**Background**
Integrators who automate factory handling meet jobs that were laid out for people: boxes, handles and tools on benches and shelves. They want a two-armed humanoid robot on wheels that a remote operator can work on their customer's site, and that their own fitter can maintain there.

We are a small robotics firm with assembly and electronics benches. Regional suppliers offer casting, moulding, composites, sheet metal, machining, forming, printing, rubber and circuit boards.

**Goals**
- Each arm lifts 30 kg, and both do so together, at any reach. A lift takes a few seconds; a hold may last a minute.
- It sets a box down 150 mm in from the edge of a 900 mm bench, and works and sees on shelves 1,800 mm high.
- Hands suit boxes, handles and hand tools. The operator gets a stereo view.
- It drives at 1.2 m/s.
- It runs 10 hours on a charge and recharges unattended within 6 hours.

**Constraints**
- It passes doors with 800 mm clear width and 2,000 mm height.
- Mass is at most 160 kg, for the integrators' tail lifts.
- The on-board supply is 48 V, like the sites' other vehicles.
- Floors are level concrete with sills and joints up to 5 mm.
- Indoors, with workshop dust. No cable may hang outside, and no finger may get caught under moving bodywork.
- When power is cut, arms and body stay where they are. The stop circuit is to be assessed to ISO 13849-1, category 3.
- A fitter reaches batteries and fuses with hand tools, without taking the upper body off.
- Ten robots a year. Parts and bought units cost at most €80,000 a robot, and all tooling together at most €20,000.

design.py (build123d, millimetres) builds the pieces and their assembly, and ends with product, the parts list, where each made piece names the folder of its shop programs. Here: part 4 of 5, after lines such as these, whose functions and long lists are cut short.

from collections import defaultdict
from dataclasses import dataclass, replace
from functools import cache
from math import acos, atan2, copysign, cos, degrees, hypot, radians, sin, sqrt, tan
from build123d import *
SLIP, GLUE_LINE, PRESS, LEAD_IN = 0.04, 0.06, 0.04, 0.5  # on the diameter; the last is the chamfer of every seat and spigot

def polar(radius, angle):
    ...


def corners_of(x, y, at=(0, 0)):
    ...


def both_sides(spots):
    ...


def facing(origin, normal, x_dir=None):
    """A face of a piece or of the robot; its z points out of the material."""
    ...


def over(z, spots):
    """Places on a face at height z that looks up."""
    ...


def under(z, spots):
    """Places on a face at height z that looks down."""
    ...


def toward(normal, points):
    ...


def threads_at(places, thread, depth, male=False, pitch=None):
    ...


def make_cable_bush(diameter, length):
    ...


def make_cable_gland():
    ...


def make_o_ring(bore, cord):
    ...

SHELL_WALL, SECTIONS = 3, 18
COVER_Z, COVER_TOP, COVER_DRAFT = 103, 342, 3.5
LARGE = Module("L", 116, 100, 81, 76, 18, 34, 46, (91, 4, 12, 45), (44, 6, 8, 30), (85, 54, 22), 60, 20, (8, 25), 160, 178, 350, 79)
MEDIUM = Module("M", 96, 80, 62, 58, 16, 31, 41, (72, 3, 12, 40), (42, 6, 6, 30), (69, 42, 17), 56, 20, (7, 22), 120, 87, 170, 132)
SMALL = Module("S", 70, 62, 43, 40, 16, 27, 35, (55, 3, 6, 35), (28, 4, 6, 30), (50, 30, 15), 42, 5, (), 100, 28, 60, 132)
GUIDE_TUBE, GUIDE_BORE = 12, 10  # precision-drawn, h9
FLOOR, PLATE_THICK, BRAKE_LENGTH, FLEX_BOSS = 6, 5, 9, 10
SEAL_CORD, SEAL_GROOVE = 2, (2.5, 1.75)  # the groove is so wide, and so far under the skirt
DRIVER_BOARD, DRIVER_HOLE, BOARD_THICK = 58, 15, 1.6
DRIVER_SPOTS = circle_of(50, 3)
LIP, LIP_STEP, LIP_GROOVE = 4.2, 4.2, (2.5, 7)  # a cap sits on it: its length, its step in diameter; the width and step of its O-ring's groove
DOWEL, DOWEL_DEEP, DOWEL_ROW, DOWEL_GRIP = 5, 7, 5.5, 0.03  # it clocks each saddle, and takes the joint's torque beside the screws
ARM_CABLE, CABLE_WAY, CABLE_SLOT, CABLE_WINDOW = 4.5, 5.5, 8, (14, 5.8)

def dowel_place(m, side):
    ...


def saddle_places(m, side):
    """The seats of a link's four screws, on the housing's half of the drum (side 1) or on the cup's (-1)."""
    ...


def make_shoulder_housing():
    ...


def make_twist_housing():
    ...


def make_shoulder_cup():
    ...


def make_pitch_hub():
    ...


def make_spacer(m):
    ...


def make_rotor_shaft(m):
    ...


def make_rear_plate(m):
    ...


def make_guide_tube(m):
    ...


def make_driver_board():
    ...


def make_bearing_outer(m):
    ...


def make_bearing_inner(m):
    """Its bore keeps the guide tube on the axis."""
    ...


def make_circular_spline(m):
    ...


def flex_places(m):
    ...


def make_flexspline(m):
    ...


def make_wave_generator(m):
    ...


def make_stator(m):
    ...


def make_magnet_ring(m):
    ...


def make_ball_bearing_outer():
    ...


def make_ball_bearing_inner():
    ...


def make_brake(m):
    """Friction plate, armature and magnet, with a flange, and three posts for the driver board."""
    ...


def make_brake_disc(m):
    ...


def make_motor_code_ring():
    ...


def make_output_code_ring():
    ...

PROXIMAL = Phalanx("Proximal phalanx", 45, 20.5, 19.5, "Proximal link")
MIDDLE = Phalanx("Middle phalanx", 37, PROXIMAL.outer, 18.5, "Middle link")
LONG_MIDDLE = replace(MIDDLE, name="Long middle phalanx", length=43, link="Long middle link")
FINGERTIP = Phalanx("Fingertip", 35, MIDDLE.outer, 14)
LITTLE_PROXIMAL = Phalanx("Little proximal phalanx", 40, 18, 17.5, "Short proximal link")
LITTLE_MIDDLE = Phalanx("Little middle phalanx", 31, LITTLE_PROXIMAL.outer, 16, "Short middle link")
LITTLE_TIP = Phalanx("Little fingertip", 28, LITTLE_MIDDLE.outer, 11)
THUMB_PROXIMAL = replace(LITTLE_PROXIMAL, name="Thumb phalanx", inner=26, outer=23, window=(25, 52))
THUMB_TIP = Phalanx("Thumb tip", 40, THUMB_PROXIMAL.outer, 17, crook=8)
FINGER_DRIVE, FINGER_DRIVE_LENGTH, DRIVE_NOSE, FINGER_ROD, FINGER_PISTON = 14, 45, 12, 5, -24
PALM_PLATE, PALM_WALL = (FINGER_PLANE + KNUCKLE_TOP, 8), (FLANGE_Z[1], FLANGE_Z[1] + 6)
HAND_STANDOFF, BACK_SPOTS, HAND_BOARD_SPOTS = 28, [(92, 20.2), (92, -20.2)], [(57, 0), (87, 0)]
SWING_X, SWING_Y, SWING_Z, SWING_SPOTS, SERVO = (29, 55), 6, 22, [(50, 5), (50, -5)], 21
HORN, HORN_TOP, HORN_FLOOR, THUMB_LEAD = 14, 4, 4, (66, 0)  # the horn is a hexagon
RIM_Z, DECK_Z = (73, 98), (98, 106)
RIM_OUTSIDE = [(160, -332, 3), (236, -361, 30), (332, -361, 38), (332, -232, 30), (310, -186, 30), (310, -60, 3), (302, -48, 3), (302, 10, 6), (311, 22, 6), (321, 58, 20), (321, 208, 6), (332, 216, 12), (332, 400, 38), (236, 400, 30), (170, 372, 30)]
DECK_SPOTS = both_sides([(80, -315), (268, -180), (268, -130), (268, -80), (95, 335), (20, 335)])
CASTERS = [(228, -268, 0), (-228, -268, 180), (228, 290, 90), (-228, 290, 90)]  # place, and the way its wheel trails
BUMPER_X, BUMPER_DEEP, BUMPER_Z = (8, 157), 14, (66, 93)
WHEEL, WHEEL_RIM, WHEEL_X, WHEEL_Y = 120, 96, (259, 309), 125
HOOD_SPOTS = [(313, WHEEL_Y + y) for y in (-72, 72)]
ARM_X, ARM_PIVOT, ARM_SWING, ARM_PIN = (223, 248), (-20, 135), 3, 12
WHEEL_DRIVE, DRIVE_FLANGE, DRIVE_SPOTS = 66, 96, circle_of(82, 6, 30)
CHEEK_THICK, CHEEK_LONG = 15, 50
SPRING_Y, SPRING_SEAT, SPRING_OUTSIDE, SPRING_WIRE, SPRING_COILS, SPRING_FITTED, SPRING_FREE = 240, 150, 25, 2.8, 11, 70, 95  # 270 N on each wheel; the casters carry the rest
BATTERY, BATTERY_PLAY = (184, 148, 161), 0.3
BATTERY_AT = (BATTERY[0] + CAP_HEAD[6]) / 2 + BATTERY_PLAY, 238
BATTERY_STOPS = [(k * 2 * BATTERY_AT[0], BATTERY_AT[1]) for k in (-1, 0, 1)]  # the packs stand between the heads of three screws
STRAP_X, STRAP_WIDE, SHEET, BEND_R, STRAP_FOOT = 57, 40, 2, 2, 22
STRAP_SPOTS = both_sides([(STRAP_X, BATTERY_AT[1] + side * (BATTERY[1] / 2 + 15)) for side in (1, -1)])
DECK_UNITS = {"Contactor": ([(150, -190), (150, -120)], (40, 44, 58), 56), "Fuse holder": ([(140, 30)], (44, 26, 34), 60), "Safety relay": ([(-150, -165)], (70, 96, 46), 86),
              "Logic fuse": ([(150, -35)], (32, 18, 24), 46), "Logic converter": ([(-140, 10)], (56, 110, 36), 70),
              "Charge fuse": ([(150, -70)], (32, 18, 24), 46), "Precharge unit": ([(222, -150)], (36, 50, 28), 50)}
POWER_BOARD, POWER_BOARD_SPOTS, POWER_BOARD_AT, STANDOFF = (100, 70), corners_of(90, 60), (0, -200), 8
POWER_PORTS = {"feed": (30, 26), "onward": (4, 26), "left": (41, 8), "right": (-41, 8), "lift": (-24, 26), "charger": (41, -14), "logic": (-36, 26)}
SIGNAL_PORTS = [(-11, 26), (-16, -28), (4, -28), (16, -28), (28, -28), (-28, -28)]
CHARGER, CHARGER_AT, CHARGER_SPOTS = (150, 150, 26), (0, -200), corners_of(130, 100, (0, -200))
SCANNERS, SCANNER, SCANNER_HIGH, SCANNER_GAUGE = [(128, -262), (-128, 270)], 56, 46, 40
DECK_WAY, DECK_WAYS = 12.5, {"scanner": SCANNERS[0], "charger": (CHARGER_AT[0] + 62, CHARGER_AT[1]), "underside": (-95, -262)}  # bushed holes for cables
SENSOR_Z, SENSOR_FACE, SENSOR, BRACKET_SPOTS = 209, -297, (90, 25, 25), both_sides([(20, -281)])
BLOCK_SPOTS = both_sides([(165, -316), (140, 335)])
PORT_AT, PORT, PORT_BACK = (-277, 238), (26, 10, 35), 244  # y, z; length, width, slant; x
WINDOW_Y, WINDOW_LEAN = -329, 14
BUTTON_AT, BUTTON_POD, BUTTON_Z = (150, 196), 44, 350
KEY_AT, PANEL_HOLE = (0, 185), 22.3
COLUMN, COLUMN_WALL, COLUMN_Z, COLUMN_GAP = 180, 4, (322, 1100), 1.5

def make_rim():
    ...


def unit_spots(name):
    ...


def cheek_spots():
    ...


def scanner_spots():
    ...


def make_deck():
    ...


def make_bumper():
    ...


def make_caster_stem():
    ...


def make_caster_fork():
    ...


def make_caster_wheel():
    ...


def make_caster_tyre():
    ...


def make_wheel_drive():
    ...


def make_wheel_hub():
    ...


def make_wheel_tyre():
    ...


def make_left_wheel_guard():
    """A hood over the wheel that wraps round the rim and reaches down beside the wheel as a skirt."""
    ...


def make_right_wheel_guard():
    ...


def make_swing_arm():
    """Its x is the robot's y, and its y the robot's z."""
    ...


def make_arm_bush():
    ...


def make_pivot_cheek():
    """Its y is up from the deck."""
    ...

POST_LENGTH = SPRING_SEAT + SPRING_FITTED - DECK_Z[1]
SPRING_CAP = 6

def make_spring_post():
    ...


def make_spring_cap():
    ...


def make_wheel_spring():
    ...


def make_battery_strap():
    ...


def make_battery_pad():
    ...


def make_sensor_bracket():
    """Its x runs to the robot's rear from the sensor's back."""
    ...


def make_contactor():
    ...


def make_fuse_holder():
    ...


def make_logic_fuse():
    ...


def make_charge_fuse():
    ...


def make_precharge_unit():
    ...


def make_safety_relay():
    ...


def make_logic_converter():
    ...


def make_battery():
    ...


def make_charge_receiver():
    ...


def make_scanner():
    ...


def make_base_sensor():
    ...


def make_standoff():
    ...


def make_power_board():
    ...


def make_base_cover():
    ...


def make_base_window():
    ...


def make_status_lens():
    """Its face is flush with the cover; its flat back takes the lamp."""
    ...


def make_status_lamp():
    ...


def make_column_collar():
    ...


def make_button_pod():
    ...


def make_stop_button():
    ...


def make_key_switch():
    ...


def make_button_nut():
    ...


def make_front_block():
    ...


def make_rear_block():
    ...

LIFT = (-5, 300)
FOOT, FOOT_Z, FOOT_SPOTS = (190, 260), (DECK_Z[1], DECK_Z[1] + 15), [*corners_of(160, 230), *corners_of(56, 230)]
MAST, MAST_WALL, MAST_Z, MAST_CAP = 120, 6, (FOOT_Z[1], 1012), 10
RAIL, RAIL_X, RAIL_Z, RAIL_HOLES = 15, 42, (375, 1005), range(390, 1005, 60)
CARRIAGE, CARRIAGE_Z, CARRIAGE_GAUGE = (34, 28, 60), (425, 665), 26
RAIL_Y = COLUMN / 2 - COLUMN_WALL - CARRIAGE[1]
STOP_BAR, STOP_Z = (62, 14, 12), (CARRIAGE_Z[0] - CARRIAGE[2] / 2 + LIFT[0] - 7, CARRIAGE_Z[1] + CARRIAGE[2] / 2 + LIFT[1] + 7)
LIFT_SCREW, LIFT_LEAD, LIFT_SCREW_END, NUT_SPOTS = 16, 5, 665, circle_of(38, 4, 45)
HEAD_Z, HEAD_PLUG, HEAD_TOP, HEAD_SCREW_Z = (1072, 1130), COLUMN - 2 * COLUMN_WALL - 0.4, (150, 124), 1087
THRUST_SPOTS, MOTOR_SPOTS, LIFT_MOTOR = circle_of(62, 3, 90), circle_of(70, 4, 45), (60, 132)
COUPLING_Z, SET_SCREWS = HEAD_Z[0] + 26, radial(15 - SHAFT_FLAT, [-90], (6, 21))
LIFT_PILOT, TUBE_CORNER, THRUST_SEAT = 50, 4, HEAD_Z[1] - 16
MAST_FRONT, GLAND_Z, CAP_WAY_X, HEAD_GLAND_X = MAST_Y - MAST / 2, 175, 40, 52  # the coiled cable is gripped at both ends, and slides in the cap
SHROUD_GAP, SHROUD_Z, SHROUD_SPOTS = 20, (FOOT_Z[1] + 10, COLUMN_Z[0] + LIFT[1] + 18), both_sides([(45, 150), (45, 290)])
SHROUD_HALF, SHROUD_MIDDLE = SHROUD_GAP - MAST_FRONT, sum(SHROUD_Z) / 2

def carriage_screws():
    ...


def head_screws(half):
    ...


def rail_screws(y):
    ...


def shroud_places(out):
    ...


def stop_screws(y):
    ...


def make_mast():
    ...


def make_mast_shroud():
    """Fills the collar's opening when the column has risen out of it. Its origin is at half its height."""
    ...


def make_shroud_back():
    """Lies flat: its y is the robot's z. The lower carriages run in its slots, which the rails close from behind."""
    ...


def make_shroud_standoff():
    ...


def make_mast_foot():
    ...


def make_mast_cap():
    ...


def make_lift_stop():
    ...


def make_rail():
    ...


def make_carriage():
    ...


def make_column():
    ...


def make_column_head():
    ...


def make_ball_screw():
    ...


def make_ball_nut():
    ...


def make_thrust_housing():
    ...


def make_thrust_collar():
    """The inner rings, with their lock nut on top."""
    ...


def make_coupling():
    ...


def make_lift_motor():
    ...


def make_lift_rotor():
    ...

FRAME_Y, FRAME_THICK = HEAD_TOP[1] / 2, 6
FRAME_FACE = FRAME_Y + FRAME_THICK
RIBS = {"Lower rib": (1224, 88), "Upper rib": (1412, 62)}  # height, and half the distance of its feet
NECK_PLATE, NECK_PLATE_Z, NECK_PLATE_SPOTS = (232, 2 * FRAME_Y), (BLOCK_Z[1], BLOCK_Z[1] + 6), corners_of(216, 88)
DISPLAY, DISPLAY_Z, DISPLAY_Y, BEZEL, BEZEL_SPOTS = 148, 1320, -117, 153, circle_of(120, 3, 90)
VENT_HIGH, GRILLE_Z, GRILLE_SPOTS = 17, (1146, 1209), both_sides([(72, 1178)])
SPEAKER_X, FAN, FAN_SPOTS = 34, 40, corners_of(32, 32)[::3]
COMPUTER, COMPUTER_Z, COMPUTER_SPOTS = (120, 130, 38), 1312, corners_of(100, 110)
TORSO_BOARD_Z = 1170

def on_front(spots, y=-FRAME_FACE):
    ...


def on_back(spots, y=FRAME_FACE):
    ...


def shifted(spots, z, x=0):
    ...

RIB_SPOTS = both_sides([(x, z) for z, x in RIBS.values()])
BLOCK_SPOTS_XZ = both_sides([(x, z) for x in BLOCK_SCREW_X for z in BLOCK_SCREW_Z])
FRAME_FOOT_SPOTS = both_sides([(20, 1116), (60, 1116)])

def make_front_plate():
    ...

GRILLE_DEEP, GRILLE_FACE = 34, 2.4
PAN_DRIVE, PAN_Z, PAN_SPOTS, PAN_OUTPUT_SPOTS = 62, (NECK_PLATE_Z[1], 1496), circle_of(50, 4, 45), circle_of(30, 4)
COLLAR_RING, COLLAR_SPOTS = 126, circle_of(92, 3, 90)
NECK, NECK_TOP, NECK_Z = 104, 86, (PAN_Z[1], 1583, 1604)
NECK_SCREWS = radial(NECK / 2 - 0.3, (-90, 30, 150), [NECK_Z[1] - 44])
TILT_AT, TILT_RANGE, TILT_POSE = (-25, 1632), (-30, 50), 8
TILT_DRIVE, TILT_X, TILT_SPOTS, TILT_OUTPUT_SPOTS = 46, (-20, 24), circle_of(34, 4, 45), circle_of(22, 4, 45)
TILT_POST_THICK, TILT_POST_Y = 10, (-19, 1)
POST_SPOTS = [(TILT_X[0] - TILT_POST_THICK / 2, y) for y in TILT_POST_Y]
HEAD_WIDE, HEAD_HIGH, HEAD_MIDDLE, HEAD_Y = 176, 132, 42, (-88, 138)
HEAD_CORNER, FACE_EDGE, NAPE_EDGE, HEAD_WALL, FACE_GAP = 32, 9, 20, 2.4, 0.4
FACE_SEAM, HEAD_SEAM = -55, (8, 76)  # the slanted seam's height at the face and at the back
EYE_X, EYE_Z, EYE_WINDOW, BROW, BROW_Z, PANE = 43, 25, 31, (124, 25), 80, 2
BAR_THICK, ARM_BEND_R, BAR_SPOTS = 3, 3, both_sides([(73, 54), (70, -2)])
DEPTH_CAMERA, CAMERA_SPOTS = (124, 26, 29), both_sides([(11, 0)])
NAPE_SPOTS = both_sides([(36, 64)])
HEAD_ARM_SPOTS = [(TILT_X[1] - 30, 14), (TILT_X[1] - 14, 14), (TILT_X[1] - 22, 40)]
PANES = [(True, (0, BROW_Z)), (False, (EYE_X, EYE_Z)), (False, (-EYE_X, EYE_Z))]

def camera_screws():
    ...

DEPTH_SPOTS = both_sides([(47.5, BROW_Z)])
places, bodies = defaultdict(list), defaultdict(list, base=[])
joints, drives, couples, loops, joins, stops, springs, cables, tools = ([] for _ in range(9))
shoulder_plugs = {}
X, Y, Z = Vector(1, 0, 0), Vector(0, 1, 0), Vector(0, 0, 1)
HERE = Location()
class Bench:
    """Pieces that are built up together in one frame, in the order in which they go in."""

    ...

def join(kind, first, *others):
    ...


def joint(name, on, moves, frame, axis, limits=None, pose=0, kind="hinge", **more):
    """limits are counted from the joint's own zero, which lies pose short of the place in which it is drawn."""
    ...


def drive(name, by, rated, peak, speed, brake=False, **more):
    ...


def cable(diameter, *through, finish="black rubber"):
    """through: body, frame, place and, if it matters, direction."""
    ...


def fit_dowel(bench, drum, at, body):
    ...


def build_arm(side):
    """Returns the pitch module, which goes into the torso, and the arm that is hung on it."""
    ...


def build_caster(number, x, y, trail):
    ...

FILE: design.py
def build_wheel_unit(side):
    """A drive wheel on its swing arm, between the two cheeks that stand on the deck."""
    s, arm_body, wheel_body = (1 if side == "left" else -1), f"{side} wheel arm", f"{side} wheel"
    bench, middle = Bench(f"{side} wheel unit", HERE, arm_body), sum(ARM_X) / 2
    flat, axle = facing((s * middle, 0, 0), X, Y).location, facing((s * ARM_X[1], WHEEL_Y, WHEEL / 2), s * X, Y).location
    arm = bench.put("Swing arm", flat)
    join("press", arm, bench.put("Arm bush", flat * Pos(*ARM_PIVOT), X))
    case, hub, tyre = bench.copy("Wheel drive", axle), bench.copy("Wheel hub", axle, wheel_body), bench.copy("Wheel tyre", axle, wheel_body)
    bench.step([case, hub, tyre], s * X)
    bench.fit("Screw M6x35", [axle * at for at in under(ARM_X[0] - ARM_X[1], DRIVE_SPOTS)])
    cheeks = [bench.put("Pivot cheek", flat * Pos(ARM_PIVOT[0], DECK_Z[1], k * (ARM_X[1] - middle + 0.2 + CHEEK_THICK / 2)), k * X, "base") for k in (1, -1)]
    join("press", bench.put("Pin 12x55", flat * Pos(*ARM_PIVOT, -27.5), s * X, "base"), *cheeks)
    joint(arm_body, "base", arm_body, flat * Pos(*ARM_PIVOT), Z, (-ARM_SWING, ARM_SWING))
    stops.extend({"joint": arm_body, "at": at, "between": [arm, "Deck-1"]} for at in (-ARM_SWING, ARM_SWING))
    joint(wheel_body, arm_body, wheel_body, axle * Pos(0, 0, 30), s * Z)
    drive(wheel_body, [case, hub], 17, 40, 1340, True)
    return bench


def mount_board(bench, frame, body):
    bench.fit("Standoff", [frame * at for at in over(0, POWER_BOARD_SPOTS)], body)
    bench.fit("Power board", [frame * Pos(0, 0, STANDOFF)], body)
    bench.fit("Screw M3x6", [frame * at for at in over(STANDOFF + BOARD_THICK, POWER_BOARD_SPOTS)], body)


def build_chassis(robot):
    low, top = DECK_Z
    rim = robot.put("Rim")
    join("press", robot.put("Deck"), *robot.fit(f"Cable bush {DECK_WAY}x7", over(top, DECK_WAYS.values())))
    robot.fit("Screw M8x20", over(top, DECK_SPOTS))
    join("glue", rim, *[robot.put("Bumper", Pos(x, RIM_OUTSIDE[0][1], 0), -Y) for x in (BUMPER_X[0], -BUMPER_X[1])])
    for number, caster in enumerate(CASTERS, 1):
        robot.mount(build_caster(number, *caster), -Z)
    robot.fit("Nut M12", over(top, [caster[:2] for caster in CASTERS]))
    for side in ("left", "right"):
        robot.mount(build_wheel_unit(side), Z)
    robot.fit("Screw M6x20", under(low, cheek_spots()))
    posts = both_sides([(sum(ARM_X) / 2, SPRING_Y)])
    robot.fit("Spring post", over(top, posts))
    robot.fit("Screw M8x20", under(low, posts))
    for name, side, spot in zip(robot.fit("Wheel spring", over(SPRING_SEAT, posts)), ("left", "right"), posts):
        springs.append({"copy": name, "from": [f"{side} wheel arm", [*spot, SPRING_SEAT]], "to": ["base", [*spot, top + POST_LENGTH]]})
    robot.fit("Spring cap", over(top + POST_LENGTH, posts))
    robot.fit("Screw M8x20", over(top + POST_LENGTH + SPRING_CAP, posts))
    robot.fit("Charge receiver", under(low, [CHARGER_AT]))
    robot.fit("Screw M5x16", over(top, CHARGER_SPOTS))
    robot.fit("Scanner", under(low, SCANNERS))
    robot.fit("Flat screw M4x16", over(top - LEAD_IN, scanner_spots()))
    for name, (middles, *_) in DECK_UNITS.items():
        robot.fit(name, over(top, middles))
        robot.fit("Screw M4x10", over(top + 4, unit_spots(name)))
    mount_board(robot, Pos(*POWER_BOARD_AT, top), "base")
    eye = Bench("base sensor")
    eye.put("Sensor bracket", Pos(0, SENSOR_FACE, top) * Rot(0, 0, 90))
    eye.put("Base sensor", on_front([(0, SENSOR_Z)], SENSOR_FACE)[0], -Y)
    eye.fit("Screw M3x6", on_back(both_sides([(22.5, SENSOR_Z)]), SENSOR_FACE + SHEET))
    robot.mount(eye, Z)
    robot.fit("Screw M4x8", over(top + SHEET, BRACKET_SPOTS))
    robot.fit("Screw M6x8", over(top, BATTERY_STOPS))
    robot.fit("Battery", over(top, both_sides([BATTERY_AT])))
    for number, at in enumerate(over(top, both_sides([(STRAP_X, BATTERY_AT[1])])), 1):
        strap = Bench(f"battery strap {number}", at * Rot(0, 0, 90))
        join("glue", strap.put("Battery strap"), strap.put("Battery pad", source=-Z))
        robot.mount(strap, Z)
    robot.fit("Screw M6x8", over(top + SHEET, STRAP_SPOTS))


def build_lift(robot):
    """The mast stands on the deck with the rails and the nut; the column rides over it with the motor and the screw."""
    mast = Bench("mast")
    foot, tube, cap = mast.put("Mast foot"), mast.put("Mast"), mast.put("Mast cap")
    join("weld", tube, foot, cap)
    nut_z = MAST_Z[1] + MAST_CAP
    join("press", cap, mast.put("Cable bush 14x9", Pos(CAP_WAY_X, 0, nut_z)))
    mast.fit("Cable gland", on_front([(0, GLAND_Z)], MAST_FRONT))
    mast.fit("Rail", over(0, both_sides([(RAIL_X, RAIL_Y)])), source=Y)
    mast.fit("Screw M4x16", rail_screws(RAIL_Y + 9.5))
    blocks = [mast.fit("Carriage", over(z, both_sides([(RAIL_X, RAIL_Y)])), "torso", travel=800) for z in CARRIAGE_Z]
    bars = mast.fit("Lift stop", on_back([(0, z) for z in STOP_Z], RAIL_Y))
    mast.fit("Screw M5x20", stop_screws(RAIL_Y + STOP_BAR[2]))
    mast.fit("Shroud standoff", shroud_places(0))
    mast.put("Mast shroud", Pos(0, 0, SHROUD_MIDDLE), -Y)
    mast.put("Shroud back", on_back([(0, 0)], RAIL_Y + SHROUD_GAP)[0], Y)
    mast.fit("Screw M4x8", shroud_places(SHROUD_GAP + SHEET))
    robot.mount(mast, Z)
    robot.fit("Screw M8x25", over(FOOT_Z[1], FOOT_SPOTS))
    screw, nut = robot.copy("Ball screw", body="lift screw"), robot.copy("Ball nut", Pos(0, 0, nut_z))
    robot.step([screw, nut], Z, travel=500)
    robot.fit("Screw M5x20", over(nut_z + 10, NUT_SPOTS))
    robot.step([robot.copy("Thrust housing", Pos(0, 0, HEAD_Z[0]), "torso"), robot.copy("Thrust collar", Pos(0, 0, HEAD_Z[0]), "lift screw")], Z)
    robot.put("Coupling", Pos(0, 0, COUPLING_Z), body="lift screw")
    robot.fit("Set screw M4x10", [Pos(0, 0, COUPLING_Z) * SET_SCREWS[0]], "lift screw")
    robot.put("Column", body="torso", travel=900)
    robot.fit("Flat screw M4x10", carriage_screws(), "torso")
    robot.put("Column head", body="torso")
    robot.fit("Flat screw M5x16", head_screws(COLUMN / 2), "torso")
    robot.fit("Screw M6x50", over(THRUST_SEAT, THRUST_SPOTS), "torso")
    robot.put("Cable gland", Pos(HEAD_GLAND_X, 0, HEAD_Z[1]), body="torso")
    motor, rotor = robot.copy("Lift motor", Pos(0, 0, HEAD_Z[1]), "torso"), robot.copy("Lift rotor", Pos(0, 0, HEAD_Z[1]), "lift screw")
    robot.step([motor, rotor], Z)
    robot.fit("Screw M5x16", over(HEAD_Z[1] + 7, MOTOR_SPOTS), "torso")
    robot.fit("Set screw M4x8", [Pos(0, 0, COUPLING_Z) * SET_SCREWS[1]], "lift screw")
    joint("lift", "base", "torso", Pos(0, RAIL_Y + RAIL / 2, sum(CARRIAGE_Z) / 2), Z, LIFT, kind="slide")
    stops.extend({"joint": "lift", "at": at, "between": [pair[0], bar]} for at, pair, bar in zip(LIFT, blocks, bars))
    joint("lift screw", "torso", "lift screw", Pos(0, 0, HEAD_Z[0]), Z)
    couples.append({"follows": "lift screw", "drive": "lift", "ratio": 360 / LIFT_LEAD, "between": [screw, nut], "unit": True})
    drive("lift", [motor, rotor], 1400, 4000, 150, True)


def build_base_cover(robot):
    """For service the cover slides up the column, once its four screws and the wheel guards are off."""
    bench = Bench("base cover")
    cover = bench.put("Base cover")
    for x, y in BLOCK_SPOTS:
        held = Bench(f"cover block {len(places['Insert M5x8']) + 1}")
        block_copy = held.put("Front block" if y < 0 else "Rear block", Pos(x, 0, 0))
        join("press", block_copy, *held.fit("Insert M5x8", under(DECK_Z[1], [(x, y)])))
        bench.mount(held, -Z)
        join("glue", cover, block_copy)
    pod, lens = bench.put("Button pod"), bench.put("Status lens", source=-X)
    join("glue", lens, bench.put("Status lamp", facing((-PORT_BACK, *PORT_AT), X).location, X))
    join("glue", cover, pod, bench.put("Base window", Pos(0, WINDOW_Y, SENSOR_Z) * Rot(90 - WINDOW_LEAN, 0, 0), -Y), lens, bench.put("Column collar"))
    bench.put("Stop button", Pos(*BUTTON_AT, BUTTON_Z - 3))
    bench.put("Button nut", Pos(*BUTTON_AT, COVER_TOP), -Z)
    bench.put("Key switch", Pos(*KEY_AT, COVER_TOP))
    bench.put("Button nut", Pos(*KEY_AT, COVER_TOP - SHELL_WALL), -Z)
    robot.mount(bench, Z, travel=1300)
    robot.fit("Screw M5x40", under(RIM_Z[0], BLOCK_SPOTS))
    robot.put("Left wheel guard", source=X)
    robot.put("Right wheel guard", source=-X)
    robot.fit("Screw M4x10", over(RIM_Z[1] + 3, both_sides(HOOD_SPOTS)))


def build_shell(piece, frame, inserts):
    bench = Bench(piece.lower(), frame, "torso")
    shell = bench.put(piece)
    for name, (z, x) in RIBS.items():
        held = bench.put(name, source=Y)
        join("glue", shell, held)
        if inserts:
            join("press", held, *bench.fit("Insert M4x8", on_back(both_sides([(x, z)]), -FRAME_FACE)))
    return bench


def build_neck():
    """The pan drive on its plate, the sleeve that it turns, and the tilt drive on top."""
    bench, base = Bench("neck", HERE, "torso"), NECK_PLATE_Z[0]
    bench.put("Neck plate")
    pan, pan_output = bench.copy("Pan drive", Pos(0, 0, PAN_Z[0])), bench.copy("Pan output", Pos(0, 0, PAN_Z[1]), "neck")
    bench.step([pan, pan_output], Z)
    ring_bench = Bench("neck collar", HERE, "torso")
    join("press", ring_bench.put("Neck collar"), *ring_bench.fit("Insert M4x8", under(NECK_PLATE_Z[1], COLLAR_SPOTS)))
    bench.mount(ring_bench, Z)
    bench.fit("Screw M4x12", under(base, [*PAN_SPOTS, *COLLAR_SPOTS]))
    bench.put("Neck sleeve", body="neck")
    bench.fit("Screw M4x10", over(NECK_Z[0] + 4, PAN_OUTPUT_SPOTS), "neck")
    crown, along = Bench("neck crown", HERE, "neck"), lambda x: facing((x, *TILT_AT), X, Y).location
    crown.put("Neck crown")
    crown.put("Tilt post", along(TILT_X[0] - TILT_POST_THICK))
    crown.fit("Screw M4x12", under(NECK_Z[2] - 5, POST_SPOTS))
    tilt, tilt_output = crown.copy("Tilt drive", along(TILT_X[0])), crown.copy("Tilt output", along(TILT_X[1]) * Rot(0, 0, TILT_POSE), "head")
    crown.step([tilt, tilt_output], X)
    crown.fit("Screw M4x16", [along(TILT_X[0]) * at for at in under(-TILT_POST_THICK, TILT_SPOTS)])
    bench.mount(crown, Z)
    bench.fit("Flat screw M3x8", NECK_SCREWS, "neck")
    joint("neck pan", "torso", "neck", Pos(0, 0, PAN_Z[1] - 9), Z, (-90, 90))
    joint("neck tilt", "neck", "head", along(TILT_X[1] - 9), Z, TILT_RANGE, TILT_POSE)
    drive("neck pan", [pan, pan_output], 2.5, 5, 180)
    drive("neck tilt", [tilt, tilt_output], 2.5, 5, 180)
    return bench


HEAD = Pos(0, *TILT_AT) * Rot(TILT_POSE, 0, 0)


def build_head(robot):
    head, back = Bench("head", HEAD, "head"), FACE_SEAM + BAR_THICK
    head.steps = robot.steps
    bar = Bench("stereo bar", HEAD, "head")
    bar.put("Stereo bar", on_front([(0, 0)], back)[0])
    bar.fit("Depth camera", on_front([(0, BROW_Z)], FACE_SEAM))
    bar.fit("Screw M4x10", on_back(DEPTH_SPOTS, back))
    bar.fit("Eye camera", on_front(both_sides([(EYE_X, EYE_Z)]), FACE_SEAM))
    bar.fit("Screw M2.5x6", on_back(camera_screws(), back))
    bar.put("Head arm", source=Y)
    bar.fit("Screw M4x8", on_back(HEAD_ARM_SPOTS, back + BAR_THICK))
    head.mount(bar, X)
    head.fit("Screw M4x10", toward(X, [(TILT_X[1] + BAR_THICK, y, z) for y, z in TILT_OUTPUT_SPOTS]))
    face = Bench("face", HEAD, "head")
    mask = face.put("Face shell")
    join("press", mask, *face.fit("Insert M3x6", on_back(BAR_SPOTS, FACE_SEAM)))
    join("glue", mask, *[face.put("Brow pane" if brow else "Eye pane", on_front([spot], HEAD_Y[0] + PANE + 0.2)[0], -Y) for brow, spot in PANES])
    head.mount(face, -Y)
    top = Bench("head shell", HEAD, "head")
    join("press", top.put("Head shell"), *top.fit("Insert M3x6", on_back(NAPE_SPOTS, HEAD_Y[1] - HEAD_WALL)))
    head.mount(top, Y)
    head.fit("Screw M3x12", on_back(BAR_SPOTS[:2], back + 4))
    head.put("Head cover", source=Y)
    head.fit("Screw M3x12", on_back(BAR_SPOTS[2:], back + 4))
    head.fit("Flat screw M3x8", on_back(NAPE_SPOTS, HEAD_Y[1]))


def build_torso(robot):
    torso, front = Bench("torso", HERE, "torso"), on_front([(0, 0)])[0]
    torso.steps = robot.steps
    torso.put("Front plate", on_front([(0, 0)], -FRAME_Y)[0], -Y)
    torso.fit("Screw M8x20", on_front(FRAME_FOOT_SPOTS))
    arms = {side: build_arm(side) for side in ("left", "right")}
    for side, (module, _) in arms.items():
        shoulder = Bench(f"{side} shoulder block", module.frame, "torso")
        shoulder.put("Shoulder block")
        shoulder.mount(module, -Z)
        fit_dowel(shoulder, module.case, dowel_place(LARGE, 1), "torso")
        shoulder.fit("Screw M6x20", saddle_places(LARGE, 1))
        torso.mount(shoulder, Y)
    torso.fit("Screw M6x16", on_front(BLOCK_SPOTS_XZ))
    torso.mount(build_neck(), Z)
    torso.fit("Screw M5x16", over(NECK_PLATE_Z[1], NECK_PLATE_SPOTS))
    bezel = torso.put("Display bezel", front * Pos(0, DISPLAY_Z), -Y)
    torso.fit("Screw M4x8", on_front(shifted(BEZEL_SPOTS, DISPLAY_Z), -FRAME_FACE - 3))
    join("glue", bezel, torso.put("Display", on_front([(0, DISPLAY_Z)], DISPLAY_Y)[0], -Y))
    grille, middle = Bench("grille", front, "torso"), sum(GRILLE_Z) / 2
    grille.put("Grille")
    for piece, x in (("Fan", SPEAKER_X), ("Speaker", -SPEAKER_X)):
        grille.fit(piece, [at * Rot(0, 0, 90) for at in under(GRILLE_DEEP - GRILLE_FACE, [(x, middle)])])
        grille.fit("Screw M3x6", over(GRILLE_DEEP, shifted(FAN_SPOTS, middle, x)))
    torso.mount(grille, -Y)
    torso.fit("Screw M4x10", on_front(GRILLE_SPOTS, -FRAME_FACE - 4))
    for (side, (_, arm)), out in zip(arms.items(), (X, -X)):
        torso.mount(arm, out, travel=60)
        torso.fit("Flat screw M6x12", arm.screws, f"{side} shoulder", travel=30)
    torso.mount(build_shell("Chest shell", HERE, True), -Y, travel=150)
    torso.fit("Screw M4x12", on_back(RIB_SPOTS, -FRAME_Y))
    rear = Bench("back plate", HERE, "torso")
    rear.put("Back plate", on_back([(0, 0)], FRAME_Y)[0])
    rear.fit("Computer", on_back([(0, COMPUTER_Z)]))
    rear.fit("Screw M4x12", on_front(shifted(COMPUTER_SPOTS, COMPUTER_Z), FRAME_Y))
    mount_board(rear, on_back([(0, TORSO_BOARD_Z)])[0], "torso")
    torso.mount(rear, Y)
    torso.fit("Screw M8x20", on_back(FRAME_FOOT_SPOTS))
    torso.fit("Screw M6x16", on_back(BLOCK_SPOTS_XZ))
    torso.mount(build_shell("Back shell", Rot(0, 0, 180), False), Y)
    torso.fit("Screw M4x20", on_back(RIB_SPOTS, FRAME_FACE + 14))

def lay_cables():
    def run(diameter, *points, body="base", finish="black rubber"):
        cable(diameter, *[(p[0], HEAD if p[0] == "head" else HERE, p[1:]) if isinstance(p[0], str) else (body, HERE, p) for p in points], finish=finish)

    def terminal(name, k, side):
        middles, size, _ = DECK_UNITS[name]
        return middles[k][0] + side * size[0] / 4, middles[k][1], DECK_Z[1] + size[2] + 6

    def arch(diameter, a, b, *between, **more):
        lift = lambda p: (p[0], p[1], p[2] + 5 * diameter)
        run(diameter, a, lift(a), *between, lift(b), b, **more)

    board = lambda at, aside=0: (POWER_BOARD_AT[0] + at[0] + aside, POWER_BOARD_AT[1] + at[1], DECK_Z[1] + STANDOFF + BOARD_THICK + 8)
    pole = lambda x: (x, BATTERY_AT[1] - BATTERY[1] / 2 - 8, DECK_Z[1] + 130)
    red, fuse = "red rubber", terminal("Fuse holder", 0, -1)
    for side in (1, -1):
        plus, minus = pole(side * BATTERY_AT[0] + 8), pole(side * BATTERY_AT[0] - 8)
        behind = [(-60, 112, 236), (70, 110, 230)] if side < 0 else []
        run(6, plus, (plus[0], 132, plus[2]), *behind, (fuse[0], 60, 205), (*fuse[:2], 172), fuse, finish=red)
        run(6, minus, (minus[0], 132, minus[2] - 6), (side * 108, 80, 205), (side * 108, -100, 190), (24, -172, 165), board(POWER_PORTS["feed"], -4))
        hub = f"{'left' if side > 0 else 'right'} wheel arm"
        run(6, board(POWER_PORTS["left" if side > 0 else "right"]), (side * 48, -186, 155), (side * 102, -120, 150), (side * 104, 20, 140), (side * 116, 70, 156), (hub, side * 142, WHEEL_Y - 8, 140), (hub, side * 145, WHEEL_Y, WHEEL / 2 + WHEEL_DRIVE / 2))
        run(2, board(SIGNAL_PORTS[4 + (side < 0)]), (side * 36, -222, 150), (side * 52, -186, 162), (side * 102, -120, 156), (side * 104, 20, 146), (side * 118, 70, 162), (hub, side * 152, WHEEL_Y - 8, 144), (hub, side * 155, WHEEL_Y, WHEEL / 2 + WHEEL_DRIVE / 2))
    arch(6, terminal("Fuse holder", 0, 1), terminal("Contactor", 1, 1), finish=red)
    arch(6, terminal("Contactor", 1, -1), terminal("Contactor", 0, 1), finish=red)
    arch(6, terminal("Contactor", 0, -1), board(POWER_PORTS["feed"], 4), finish=red)
    for side in (1, -1):
        arch(3, terminal("Contactor", 0, side), terminal("Precharge unit", 0, side), (186 + side * 10, -170, 192), finish=red)
    from_charger = lambda dy: [(DECK_WAYS["charger"][0], DECK_WAYS["charger"][1] + dy, z) for z in (DECK_Z[0], DECK_Z[1], 135)]
    charge = terminal("Charge fuse", 0, -1)
    run(4, *from_charger(-2.2), (50, -212, 146), board(POWER_PORTS["charger"], 2.5))
    run(4, *from_charger(2.2), (80, -170, 172), (116, -92, 176), (*charge[:2], 156), charge, finish=red)
    arch(4, terminal("Charge fuse", 0, 1), terminal("Fuse holder", 0, 1), (176, -20, 186), finish=red)
    arch(4, terminal("Fuse holder", 0, 1), terminal("Logic fuse", 0, 1), finish=red)
    key = lambda side: [(KEY_AT[0] + side * 5, KEY_AT[1], COVER_TOP - 40), (KEY_AT[0] + side * 8, KEY_AT[1] - 8, 288), (side * 40, 140, 288), (side * 124, 110, 255)]
    run(3, *key(1), (140, -20, 175), terminal("Logic fuse", 0, -1), finish=red)
    run(3, *key(-1), (-126, 20, 185), terminal("Logic converter", 0, 1), finish=red)
    arch(3, terminal("Logic converter", 0, -1), board(POWER_PORTS["logic"], -2), (-105, -100, 180))
    arch(3, terminal("Safety relay", 0, 1), board(POWER_PORTS["logic"], 2))
    coils = [(130, y, 150) for _, y in DECK_UNITS["Contactor"][0]]
    for end in ([coils[1]], [(160, -150, 130), (204, -150, 122)]):
        run(3, terminal("Safety relay", 0, -1), (-165, -165, 182), (0, -150, 205), (110, -150, 170), *end)
    run(3, (204, -160, 122), (140, -160, 126), (120, -168, 138), (118, -184, 148), coils[0])
    run(3, (*BUTTON_AT, BUTTON_Z - 47), (*BUTTON_AT, 286), (120, 130, 280), (-110, 110, 270), (-130, -100, 200), terminal("Safety relay", 0, 1))
    arch(4, (*SCANNERS[0], DECK_Z[0]), board(SIGNAL_PORTS[2]), (100, -255, 140))
    through_deck = lambda dx, dy: [(DECK_WAYS["underside"][0] + dx, DECK_WAYS["underside"][1] + dy, z) for z in (DECK_Z[0] - 4, DECK_Z[1] + 10)]
    run(4, (SCANNERS[1][0] + SCANNER / 2, SCANNERS[1][1], 86), (-84, 250, 86), (-90, 0, 86), (-95, -240, 82), *through_deck(0, 2.4), (-70, -250, 142), (-20, -232, 145), board(SIGNAL_PORTS[1]))
    for side in (1, -1):
        edge, (low, high) = side * sum(BUMPER_X) / 2, through_deck(side * 1.5, -2.4)
        run(2.5, (edge, RIM_OUTSIDE[0][1], 69.5), (edge, -296, 69.5), (-88 + side * 4, -280, 82), low, high, (-110, -240, 165), (-130, -180, 180), terminal("Safety relay", 0, 1))
    trunk = 0, -160, 168  # where the coiled cable's sheath ends, and its cores part
    run(4, (0, SENSOR_FACE - 6, SENSOR_Z - SENSOR[1] / 2), (38, SENSOR_FACE - 6, 175), (40, -280, 160), (10, -200, 170), trunk)
    run(3, terminal("Logic converter", 0, -1), (-154, 0, 175), (-110, -105, 188), (-30, -150, 178), trunk, finish=red)
    run(2, trunk, (-11, -172, 150), board(SIGNAL_PORTS[0]))
    run(3, (6 - PORT_BACK, *PORT_AT), (-220, -250, 200), (-30, -245, 160), (14, -232, 145), board(SIGNAL_PORTS[3]))
    coil = [(*polar(36, 90 * k - 90), 210 + 14 * k) for k in range(26)]
    up, plug = HEAD_GLAND_X, lambda at: ("torso", -at[0], FRAME_FACE + STANDOFF + BOARD_THICK + 8, TORSO_BOARD_Z + at[1])
    run(9, board(POWER_PORTS["onward"]), trunk, (0, -100, GLAND_Z), (0, MAST_FRONT + 10, GLAND_Z), *coil, (CAP_WAY_X, 0, 660), (CAP_WAY_X, 0, MAST_Z[1]), (CAP_WAY_X, 0, MAST_Z[1] + MAST_CAP),
        ("torso", up, 0, HEAD_Z[0]), ("torso", up, 0, HEAD_Z[1]), ("torso", up, 0, HEAD_Z[1] + 30), ("torso", 42, 40, 1205),
        ("torso", 24, FRAME_Y, 1221), ("torso", 10, 84, 1212), plug(POWER_PORTS["onward"]))
    inside = lambda *points, **more: run(*points, body="torso", **more)
    for side in (1, -1):
        x, y, z = shoulder_plugs["left" if side > 0 else "right"]
        inside(ARM_CABLE, plug(POWER_PORTS["right" if side > 0 else "left"]), (side * 34, 84, 1208), (side * 26, FRAME_Y, 1224), (side * 44, 36, 1270), (side * 50, 8, 1340), (side * 58, y, z - 14), (x, y, z))
    inside(6, plug(POWER_PORTS["lift"]), (4, 86, 1216), (-14, FRAME_Y, 1223), (-10, 44, 1238), (0, LIFT_MOTOR[0] / 2, 1240))
    under_computer = lambda x: (x, 80, COMPUTER_Z - COMPUTER[1] / 2)
    inside(4, (10, 84, 1212), (26, 86, 1228), under_computer(30))
    to_lift = [(6, LIFT_MOTOR[0] / 2, 1248), (6, 44, 1246), (6, FRAME_Y, 1227), (4, 90, 1222)]
    to_neck = [(0, 6.5, PAN_Z[0]), (0, 6.5, NECK_PLATE_Z[0] - 6), (-8, 16, NECK_PLATE_Z[0] - 24), (-25, 42, 1292), (-9, FRAME_Y, 1230), (-32, 90, 1217)]
    to_arms = [[(side * 30, 73, 1216), (side * 35, 88, 1213)] for side in (-1, 1)]  # the pair leaves the arm's cable where its sheath ends
    for route, port in zip(([(10, 84, 1212)], [under_computer(44)], to_lift, to_neck, *to_arms), SIGNAL_PORTS):
        (_, x, y, z), last = plug(port), route[-1]
        inside(2, *route, ((last[0] + x) / 2, y + 15, (last[2] + z) / 2), plug(port))
    port = lambda x: (x, FRAME_FACE, COMPUTER_Z + 30)
    inside(4, port(0), (0, 0, 1335), (0, -FRAME_FACE, DISPLAY_Z), (0, DISPLAY_Y + 16, DISPLAY_Z))
    for side in (1, -1):
        for aside, finish in ((-1, "black rubber"), (1, red)):
            inside(1.5, port(side * 12 + aside), (side * 40 + aside, -20, 1280), (side * 44 + aside, -50, 1220), (side * SPEAKER_X + 4 * aside, -FRAME_FACE - 12, sum(GRILLE_Z) / 2 + 12), finish=finish)
    inside(6, port(-24), (-12, 24, 1365), (0, 0, NECK_PLATE_Z[0] - 16), (0, 0, PAN_Z[0]), ("neck", 0, 0, PAN_Z[1] + 10), ("neck", 0, 0, NECK_Z[2] - 2), ("neck", 0, 6, NECK_Z[2] + 12), ("head", 0, 30, 20), ("head", 0, -10, BROW_Z - 4), ("head", 0, FACE_SEAM, BROW_Z))
    inside(3, plug(POWER_PORTS["charger"]), (-44, 96, 1180), (-30, 86, 1212), (-4, FRAME_Y, 1228), (-20, 42, 1290), (-6, 10, NECK_PLATE_Z[0] - 22), (-4, 0, NECK_PLATE_Z[0] - 4), (-4, 0, PAN_Z[0] + 8))
    run(3, ("torso", -4, 0, PAN_Z[0] + 8), ("neck", -4, 0, PAN_Z[1] + 10), ("neck", -3, 2, NECK_Z[2] + 2), ("neck", -8, 4, NECK_Z[2] + 14), ("neck", -10, TILT_AT[0] + TILT_DRIVE / 2, TILT_AT[1]))
    for side in (1, -1):
        run(3, ("head", 0, 10, 56), ("head", side * 36, -24, 50), ("head", side * EYE_X, FACE_SEAM + 14, EYE_Z), ("head", side * EYE_X, FACE_SEAM, EYE_Z))


def build_robot():
    robot = Bench("robot")
    for stage in (build_chassis, build_lift, build_base_cover, build_torso, build_head):
        stage(robot)
    lay_cables()
    return robot.steps


# ---------------------------------------------------------------- the pieces
BLACK, WHITE, GREY, STEEL = "#17181a paint", "white plastic", "#6b6d70 plastic", "steel"
AL, AL_HARD, AL_SHEET = "aluminium 6061-T6", "aluminium 7075-T6", "aluminium 5052-H32"
CASTER, WHEEL_UNIT = "swivel castor 80 mm with M12 stem, 150 kg", "wheel drive 120 mm, 48 V 400 W servo motor with 15:1 planetary hub, brake, encoder and driver"
STANDARDS = {"Screw": "ISO4762", "Flat screw": "ISO10642", "Set screw": "ISO4026", "Tapping screw": "TAPPING", "Pin": "ISO2338", "Insert": "INSERT", "Nut": "ISO4032"}


def made(material, finish, *names):
    return {name: {"folder": name.lower().replace(" ", "_"), "material": material, "finish": finish} for name in names}


def bought(what, finish, material="steel", threads=None, **grams):
    """grams: each piece of the unit, with its mass."""
    return {name.replace("_", " "): {"bought": what, "finish": finish, "material": material, "grams": mass, **({"threads": threads[name]} if name in (threads or {}) else {})} for name, mass in grams.items()}


def module_pieces(m, gear_size, watts, brake, grams):
    size = m.name
    outer, inner, spline, flexspline, generator, stator, magnets, magnet, disc = grams
    unit = lambda what, finish, material, threads=None, **parts: bought(what, finish, material, {f"{k}_{size}": v for k, v in (threads or {}).items()}, **{f"{k}_{size}": v for k, v in parts.items()})
    return {
        **made(AL, "aluminium", f"Spacer {size}", f"Rear plate {size}", f"Guide tube {size}"),
        **made("alloy steel 42CrMo4", STEEL, f"Rotor shaft {size}"),
        **unit(f"sealed crossed-roller output bearing size {gear_size}, {m.gear} x {m.bearing_end - 2}, bore {GUIDE_TUBE} H7", STEEL, "steel", Output_bearing_outer=outer, Output_bearing_inner=inner),
        **unit(f"strain wave reducer set size {gear_size}, {m.ratio}:1, short cup with torque gauges, {m.gear} mm flange", STEEL, "steel", {"Flexspline": threads_at(flex_places(m), m.output[1], FLEX_BOSS)}, Circular_spline=spline, Flexspline=flexspline, Wave_generator=generator),
        **unit(f"frameless brushless motor {m.stator[0]} x {m.stator[2]}, 48 V {watts} W, with thermistor", "copper", "steel", Stator=stator, Magnet_ring=magnets),
        **unit(f"spring-applied holding brake {brake} N m, 48 V 6 W", "blackened steel", "steel", {"Brake": threads_at(over(m.board_z, DRIVER_SPOTS), 2.5, 6)}, Brake=magnet, Brake_disc=disc),
        **({f"Cap ring {size}": {"bought": f"ORING {m.drum - LIP_GROOVE[1]}x{SEAL_CORD}", "material": "rubber NBR", "finish": "black rubber"}} if m.rows else {}),
        f"Seal {size}": {"bought": f"ORING {m.gear - 2.5:g}x{SEAL_CORD}", "material": "rubber NBR", "finish": "black rubber"},
    }


def arm_pieces():
    pieces = {
        **module_pieces(LARGE, 32, 500, 2.5, (350, 440, 235, 210, 260, 390, 150, 190, 28)),
        **module_pieces(MEDIUM, 25, 300, 1.5, (290, 220, 175, 130, 120, 185, 55, 145, 24)),
        **module_pieces(SMALL, 17, 150, 0.8, (165, 95, 80, 55, 45, 85, 18, 80, 15)),
        **made(AL, BLACK, "Shoulder housing", "Elbow housing", "Shoulder stub", "Upper tube", "Lower tube", "Forearm root", "Forearm tube"),
        **made(AL, "aluminium", "Twist housing", "Forearm housing"),
        **made(AL_HARD, BLACK, "Shoulder cup", "Elbow cup", "Wrist foot", "Knuckle"),
        **made(AL_HARD, "aluminium", "Pitch hub", "Twist hub", "Forearm hub", "Left palm frame", "Right palm frame"),
        **made("alloy steel 42CrMo4", "blackened steel", "Wrist stem", "Wrist cross", "Wrist yoke"),  # from quenched and tempered bar
        **made("stainless steel 304", "stainless steel", *[p.link for p in (PROXIMAL, MIDDLE, LONG_MIDDLE, LITTLE_PROXIMAL, LITTLE_MIDDLE)]),
        **made(AL_HARD, "white paint", *[p.name for p in (PROXIMAL, MIDDLE, LONG_MIDDLE, FINGERTIP, LITTLE_PROXIMAL, LITTLE_MIDDLE, LITTLE_TIP, THUMB_PROXIMAL, THUMB_TIP)]),
        **made("PETG", "#17181a plastic", "Cap L", "Cap M", "Wrist guard"),
        **made("PETG", WHITE, "Thumb base", "Cuff", "Left palm", "Right palm", "Left hand back", "Right hand back"),
        **made("FR4", "green plastic", "Driver board", "Hand board"),
        "Rotor bearing inner": {"bought": "BEARING 6803"},
        "Rotor bearing outer": {"bought": "BEARING 6803"},
        **bought("reflective encoder disc 16 x 25 x 1, 318 lines an inch, with index", "stainless steel", Motor_code_ring=2.3),
        **bought("magnetic encoder ring 12 x 19, NdFeB N42SH, magnetised across its diameter", STEEL, "NdFeB", Output_code_ring=2.5),
        **bought("folded roller screw linear actuator 45 x 24 x 65, 48 V 60 W motor beside the screw, 1400 N peak, 26 stroke, with brake, encoder and rod ends", "blackened steel",
                 First_wrist_actuator=235, Second_wrist_actuator=235, Wrist_rod=18, Rod_ball=5, Base_ball=6),
        **bought("two-axis servo driver 48 V 2 x 3 A, CAN, with brake outputs", "black paint", "aluminium", Wrist_driver=16),
        **bought("plain bush 5 x 7 x 4, PTFE lined", "bronze", Wrist_bush=0.6),
        **bought("folded self-locking lead screw linear actuator 14 x 27 x 45, 12 V 6 W motor beside the screw, 200 N peak, 18.4 stroke, with driver and position sensor", "blackened steel",
                 threads={"Finger_drive": threads_at(over(7, [(0, 0)]), DRIVE_NOSE, 7, True, 1)}, Finger_drive=52, Finger_rod=9),
        **bought("hexagon standoff M2.5 x 28, male-female", "brass", "brass", {"Hand_standoff": [*threads_at(over(HAND_STANDOFF, [(0, 0)]), 2.5, 7), *threads_at(over(0, [(0, 0)]), 2.5, 4, True)]}, Hand_standoff=3),
        **bought("geared servo 21 mm, 12 V 8 W, 3 N m peak", "black plastic", "aluminium",
                 {"Thumb_servo": threads_at(under(PALM_PLATE[1], SWING_SPOTS), 3, 7), "Thumb_horn": threads_at(over(HORN_TOP, [(0, 0)]), 4, 9)}, Thumb_servo=42, Thumb_horn=4),
    }
    return pieces


def body_pieces():
    female = lambda spots, thread, z=0: threads_at(under(z, spots), thread, 2 * thread)
    standoff = lambda thread, length: [*threads_at(over(length, [(0, 0)]), thread, 2 * thread), *threads_at(over(0, [(0, 0)]), thread, thread + 2, True)]
    return {
        **made("mild steel S235", BLACK, "Rim", "Deck"),
        **made(AL, "aluminium", "Swing arm", "Pivot cheek", "Mast foot", "Mast cap", "Lift stop", "Column head", "Front plate", "Back plate", "Shoulder block", "Neck plate", "Stereo bar"),
        **made("aluminium 6063-T6", "aluminium", "Mast"),
        **made("aluminium 6063-T6", BLACK, "Column"),
        **made(AL, BLACK, "Neck sleeve", "Neck crown", "Tilt post"),
        **made(AL_SHEET, "aluminium", "Battery strap", "Sensor bracket", "Head arm"),
        **made(AL_SHEET, BLACK, "Mast shroud", "Shroud back"),
        **made("free-cutting steel 11SMnPb30", "blackened steel", "Spring post"),
        **made("mild steel S235", "blackened steel", "Spring cap"),
        **made("spring steel", STEEL, "Wheel spring"),
        **made("ABS", WHITE, "Base cover", "Column collar", "Chest shell"),
        **made("ABS", GREY, "Back shell"),
        **made("PETG", WHITE, "Button pod", "Front block", "Rear block", "Lower rib", "Upper rib", "Face shell", "Head shell"),
        **made("PETG", "#3a3b3e plastic", "Head cover"),
        **made("ASA", "#17181a plastic", "Left wheel guard", "Right wheel guard", "Display bezel", "Grille", "Neck collar"),
        **made("PETG", "#101114 plastic", "Status lens"),
        **made("acrylic", "#101114 plastic", "Base window", "Brow pane", "Eye pane"),
        **made("FR4", "green plastic", "Power board"),
        **bought("LED lamp module 24 V 0.3 W", "white plastic", "ABS", Status_lamp=1),
        **bought("safety edge 149 x 27, self-adhesive", "black rubber", "rubber EPDM", Bumper=60),
        **bought(CASTER, "blackened steel", threads={"Caster_stem": threads_at(over(DECK_Z[1] + 14, [(0, 0)]), 12, 22, True)}, Caster_stem=130, Caster_fork=190),
        **bought(CASTER, "#b03a24 plastic", "PA6", Caster_wheel=80),
        **bought(CASTER, "#4a4b4e rubber", "TPU", Caster_tyre=50),
        **bought(WHEEL_UNIT, "blackened steel", threads={"Wheel_drive": threads_at(over(10, DRIVE_SPOTS), 6, 10)}, Wheel_drive=3100),
        **bought(WHEEL_UNIT, "#b03a24 paint", Wheel_hub=1100),
        **bought(WHEEL_UNIT, "#4a4b4e rubber", "TPU", Wheel_tyre=200),
        **bought("plain bush 12 x 14 x 25, PTFE lined", "bronze", Arm_bush=8),
        **bought("lithium battery pack 48 V 1.4 kWh with protection board, fuse and thermistor", "dark grey plastic", "ABS", Battery=8500),
        **bought("DC contactor 48 V 100 A, 24 V 2 W coil", "black plastic", "PA6", Contactor=190),
        **bought("fuse holder with 40 A time-lag fuse, 58 V", "black plastic", "PA6", Fuse_holder=70),
        **bought("fuse holder with 5 A fuse, 58 V", "black plastic", "PA6", Logic_fuse=25),
        **bought("fuse holder with 20 A fuse, 58 V", "black plastic", "PA6", Charge_fuse=25),
        **bought("precharge unit 48 V, 10 ohm, with 0.3 s delay for the contactor's coil", "black plastic", "PA6", Precharge_unit=60),
        **bought("self-adhesive foam strip 40 x 4", "black rubber", "foam", Battery_pad=3),
        "Cable gland": {"bought": "GLAND M16", "finish": "black plastic"},
        **bought("safety relay 24 V 3 W with radio stop receiver", "yellow plastic", "PC", Safety_relay=260),
        **bought("DC-DC converter 48 V to 24 V 150 W", "aluminium", "aluminium", Logic_converter=350),
        **bought("wireless charge receiver 48 V 600 W", "dark grey plastic", "ABS", {"Charge_receiver": female([(x - CHARGER_AT[0], y - CHARGER_AT[1]) for x, y in CHARGER_SPOTS], 5)}, Charge_receiver=1100),
        **bought("laser scanner 24 V 3 W", "black plastic", "PC", {"Scanner": threads_at(under(0, both_sides([(SCANNER_GAUGE / 2, 0)])), 4, 10)}, Scanner=140),
        **bought("depth camera 90 x 25 x 25, USB 5 V 2 W", "black plastic", "aluminium", {"Base_sensor": female(both_sides([(22.5, 0)]), 3)}, Base_sensor=75),
        **bought("hexagon standoff M3 x 8, male-female", "brass", "brass", {"Standoff": standoff(3, STANDOFF)}, Standoff=1.5),
        **bought("hexagon standoff M4 x 20, male-female", STEEL, "steel", {"Shroud_standoff": standoff(4, SHROUD_GAP)}, Shroud_standoff=6.5),
        **bought("stop button 22 mm, flat head, 2 NC 24 V", "dark grey plastic", "PC", {"Stop_button": threads_at(over(0, [(0, 0)]), 22, 14, True, 1.5)}, Stop_button=25),
        **bought("key switch 22 mm, 2 NO, 48 V 6 A", "black plastic", "PC", {"Key_switch": threads_at(over(0, [(0, 0)]), 22, 14, True, 1.5)}, Key_switch=30),
        **bought("lock ring M22 x 1.5", "black plastic", "PA6", {"Button_nut": threads_at(over(0, [(0, 0)]), 22, 6, pitch=1.5)}, Button_nut=1.5),
        **bought("profile rail guide size 15, 630 long, two carriages", STEEL, threads={"Carriage": threads_at(toward(Y, [(u, CARRIAGE[1], v) for u, v in corners_of(CARRIAGE_GAUGE, CARRIAGE_GAUGE)]), 4, 7)}, Rail=900, Carriage=180),
        **bought("ball screw 16 x 5 with flange nut", STEEL, threads={"Ball_screw": threads_at(over(HEAD_Z[0] + 26, [(0, 0)]), 12, 13, True, 1)}, Ball_screw=650, Ball_nut=190),
        **bought("screw support bearing unit 12 mm, flanged, with lock nut M12 x 1", "blackened steel",
                 threads={"Thrust_housing": threads_at(over(0, THRUST_SPOTS), 6, 10), "Thrust_collar": threads_at(over(25, [(0, 0)]), 12, 11, pitch=1)}, Thrust_housing=280, Thrust_collar=60),
        **bought("bellows coupling 10 / 14 for set screws", "aluminium", "aluminium", {"Coupling": [*threads_at(SET_SCREWS[:1], 4, 10), *threads_at(SET_SCREWS[1:], 4, 8)]}, Coupling=40),
        **bought("servo motor 60 mm, 48 V 400 W, with brake, encoder and driver", "blackened steel", Lift_motor=1700, Lift_rotor=45),
        **bought("round display 148 mm, USB 5 V 3 W", "#0b0c0e plastic", "glass", Display=170),
        **bought("fan 40 x 20, 12 V 2 W", "black plastic", "PBT", {"Fan": female(FAN_SPOTS, 3)}, Fan=28),
        **bought("speaker 40 mm, 4 ohm 5 W", "black plastic", "steel", {"Speaker": female(FAN_SPOTS, 3)}, Speaker=45),
        **bought("embedded graphics computer 24 V 40 W with heat sink, CAN and radio", "black paint", "aluminium", {"Computer": female(COMPUTER_SPOTS, 4)}, Computer=750),
        **bought("hollow geared actuator 62 mm, 48 V 30 W, 50:1, with encoder and driver", "blackened steel", "aluminium",
                 {"Pan_drive": female(PAN_SPOTS, 4), "Pan_output": threads_at(over(0, PAN_OUTPUT_SPOTS), 4, 8)}, Pan_drive=380, Pan_output=60),
        **bought("hollow geared actuator 46 mm, 48 V 30 W, 50:1, with encoder and driver", "blackened steel", "aluminium",
                 {"Tilt_drive": female(TILT_SPOTS, 4), "Tilt_output": threads_at(over(0, TILT_OUTPUT_SPOTS), 4, 8)}, Tilt_drive=210, Tilt_output=35),
        **bought("depth camera 124 x 26 x 29, USB 5 V 3 W", "black plastic", "aluminium", {"Depth_camera": female(both_sides([(47.5, 0)]), 4)}, Depth_camera=116),
        **bought("camera module 30 x 30 with M12 lens, USB 5 V 1 W", "black plastic", "aluminium", {"Eye_camera": female(CAMERA_SPOTS, 2.5)}, Eye_camera=28),
    }


def standard_pieces():
    """Every screw that goes into metal gets medium thread locker, which is no piece"""
    pieces = {}
    for name in places:
        kind, _, size = name.rpartition(" ")
        if kind == "Pin" and int(size.split("x")[0]) <= DOWEL:
            pieces[name] = {"bought": f"hardened dowel pin m6, {size}", "material": "steel", "finish": STEEL}
        elif kind == "Cable bush":
            pieces[name] = {"bought": f"ribbed cable bush {size}", "material": "PA6", "finish": "black plastic"}
        elif kind in STANDARDS:
            pieces[name] = {"bought": f"{STANDARDS[kind]} {size}", **({"finish": "blackened steel"} if "crew" in kind else {})}
    return pieces


if __name__ == "__main__":
    order = build_robot()
    assembly = Compound(children=[
        *[at * make_rim() for at in places["Rim"]],  # Rim
        *[at * make_deck() for at in places["Deck"]],  # Deck
        *[at * make_cable_bush(12.5, 7) for at in places["Cable bush 12.5x7"]],  # Cable bush 12.5x7
        *[at * make_bumper() for at in places["Bumper"]],  # Bumper
        *[at * make_caster_stem() for at in places["Caster stem"]],  # Caster stem
        *[at * make_caster_fork() for at in places["Caster fork"]],  # Caster fork
        *[at * make_caster_wheel() for at in places["Caster wheel"]],  # Caster wheel
        *[at * make_caster_tyre() for at in places["Caster tyre"]],  # Caster tyre
        *[at * make_swing_arm() for at in places["Swing arm"]],  # Swing arm
        *[at * make_arm_bush() for at in places["Arm bush"]],  # Arm bush
        *[at * make_wheel_drive() for at in places["Wheel drive"]],  # Wheel drive
        *[at * make_wheel_hub() for at in places["Wheel hub"]],  # Wheel hub
        *[at * make_wheel_tyre() for at in places["Wheel tyre"]],  # Wheel tyre
        *[at * make_pivot_cheek() for at in places["Pivot cheek"]],  # Pivot cheek
        *[at * make_spring_post() for at in places["Spring post"]],  # Spring post
        *[at * make_wheel_spring() for at in places["Wheel spring"]],  # Wheel spring
        *[at * make_spring_cap() for at in places["Spring cap"]],  # Spring cap
        *[at * make_charge_receiver() for at in places["Charge receiver"]],  # Charge receiver
        *[at * make_scanner() for at in places["Scanner"]],  # Scanner
        *[at * make_contactor() for at in places["Contactor"]],  # Contactor
        *[at * make_fuse_holder() for at in places["Fuse holder"]],  # Fuse holder
        *[at * make_safety_relay() for at in places["Safety relay"]],  # Safety relay
        *[at * make_logic_fuse() for at in places["Logic fuse"]],  # Logic fuse
        *[at * make_logic_converter() for at in places["Logic converter"]],  # Logic converter
        *[at * make_charge_fuse() for at in places["Charge fuse"]],  # Charge fuse
        *[at * make_precharge_unit() for at in places["Precharge unit"]],  # Precharge unit
        *[at * make_standoff() for at in places["Standoff"]],  # Standoff
        *[at * make_power_board() for at in places["Power board"]],  # Power board
        *[at * make_sensor_bracket() for at in places["Sensor bracket"]],  # Sensor bracket
        *[at * make_base_sensor() for at in places["Base sensor"]],  # Base sensor
        *[at * make_battery() for at in places["Battery"]],  # Battery
        *[at * make_battery_strap() for at in places["Battery strap"]],  # Battery strap
        *[at * make_battery_pad() for at in places["Battery pad"]],  # Battery pad
        *[at * make_mast_foot() for at in places["Mast foot"]],  # Mast foot
        *[at * make_mast() for at in places["Mast"]],  # Mast
        *[at * make_mast_cap() for at in places["Mast cap"]],  # Mast cap
        *[at * make_cable_bush(14, 9) for at in places["Cable bush 14x9"]],  # Cable bush 14x9
        *[at * make_cable_gland() for at in places["Cable gland"]],  # Cable gland
        *[at * make_rail() for at in places["Rail"]],  # Rail
        *[at * make_carriage() for at in places["Carriage"]],  # Carriage
        *[at * make_lift_stop() for at in places["Lift stop"]],  # Lift stop
        *[at * make_shroud_standoff() for at in places["Shroud standoff"]],  # Shroud standoff
        *[at * make_mast_shroud() for at in places["Mast shroud"]],  # Mast shroud
        *[at * make_shroud_back() for at in places["Shroud back"]],  # Shroud back
        *[at * make_ball_screw() for at in places["Ball screw"]],  # Ball screw
        *[at * make_ball_nut() for at in places["Ball nut"]],  # Ball nut
        *[at * make_thrust_housing() for at in places["Thrust housing"]],  # Thrust housing
        *[at * make_thrust_collar() for at in places["Thrust collar"]],  # Thrust collar
        *[at * make_coupling() for at in places["Coupling"]],  # Coupling
        *[at * make_column() for at in places["Column"]],  # Column
        *[at * make_column_head() for at in places["Column head"]],  # Column head
        *[at * make_lift_motor() for at in places["Lift motor"]],  # Lift motor
        *[at * make_lift_rotor() for at in places["Lift rotor"]],  # Lift rotor
        *[at * make_base_cover() for at in places["Base cover"]],  # Base cover
        *[at * make_front_block() for at in places["Front block"]],  # Front block
        *[at * make_rear_block() for at in places["Rear block"]],  # Rear block
        *[at * make_button_pod() for at in places["Button pod"]],  # Button pod
        *[at * make_status_lens() for at in places["Status lens"]],  # Status lens
        *[at * make_status_lamp() for at in places["Status lamp"]],  # Status lamp
        *[at * make_base_window() for at in places["Base window"]],  # Base window
        *[at * make_column_collar() for at in places["Column collar"]],  # Column collar
        *[at * make_stop_button() for at in places["Stop button"]],  # Stop button
        *[at * make_button_nut() for at in places["Button nut"]],  # Button nut
        *[at * make_key_switch() for at in places["Key switch"]],  # Key switch
        *[at * make_left_wheel_guard() for at in places["Left wheel guard"]],  # Left wheel guard
        *[at * make_right_wheel_guard() for at in places["Right wheel guard"]],  # Right wheel guard
        *[at * make_front_plate() for at in places["Front plate"]],  # Front plate
        *[at * make_shoulder_housing() for at in places["Shoulder housing"]],  # Shoulder housing
        *[at * make_stator(LARGE) for at in places["Stator L"]],  # Stator L
        *[at * make_rotor_shaft(LARGE) for at in places["Rotor shaft L"]],  # Rotor shaft L
        *[at * make_magnet_ring(LARGE) for at in places["Magnet ring L"]],  # Magnet ring L
        *[at * make_ball_bearing_inner() for at in places["Rotor bearing inner"]],  # Rotor bearing inner
        *[at * make_ball_bearing_outer() for at in places["Rotor bearing outer"]],  # Rotor bearing outer
        *[at * make_rear_plate(LARGE) for at in places["Rear plate L"]],  # Rear plate L
        *[at * make_brake_disc(LARGE) for at in places["Brake disc L"]],  # Brake disc L
        *[at * make_brake(LARGE) for at in places["Brake L"]],  # Brake L
        *[at * make_motor_code_ring() for at in places["Motor code ring"]],  # Motor code ring
        *[at * make_wave_generator(LARGE) for at in places["Wave generator L"]],  # Wave generator L
        *[at * make_flexspline(LARGE) for at in places["Flexspline L"]],  # Flexspline L
        *[at * make_circular_spline(LARGE) for at in places["Circular spline L"]],  # Circular spline L
        *[at * make_spacer(LARGE) for at in places["Spacer L"]],  # Spacer L
        *[at * make_o_ring(LARGE.gear - 2.5, SEAL_CORD) for at in places["Seal L"]],  # Seal L
        *[at * make_bearing_outer(LARGE) for at in places["Output bearing outer L"]],  # Output bearing outer L
        *[at * make_bearing_inner(LARGE) for at in places["Output bearing inner L"]],  # Output bearing inner L
        *[at * make_pitch_hub() for at in places["Pitch hub"]],  # Pitch hub
        *[at * make_guide_tube(LARGE) for at in places["Guide tube L"]],  # Guide tube L
        *[at * make_driver_board() for at in places["Driver board"]],  # Driver board
        *[at * make_output_code_ring() for at in places["Output code ring"]],  # Output code ring
        *[at * make_shoulder_cup() for at in places["Shoulder cup"]],  # Shoulder cup
        *[at * make_twist_housing() for at in places["Twist housing"]],  # Twist housing
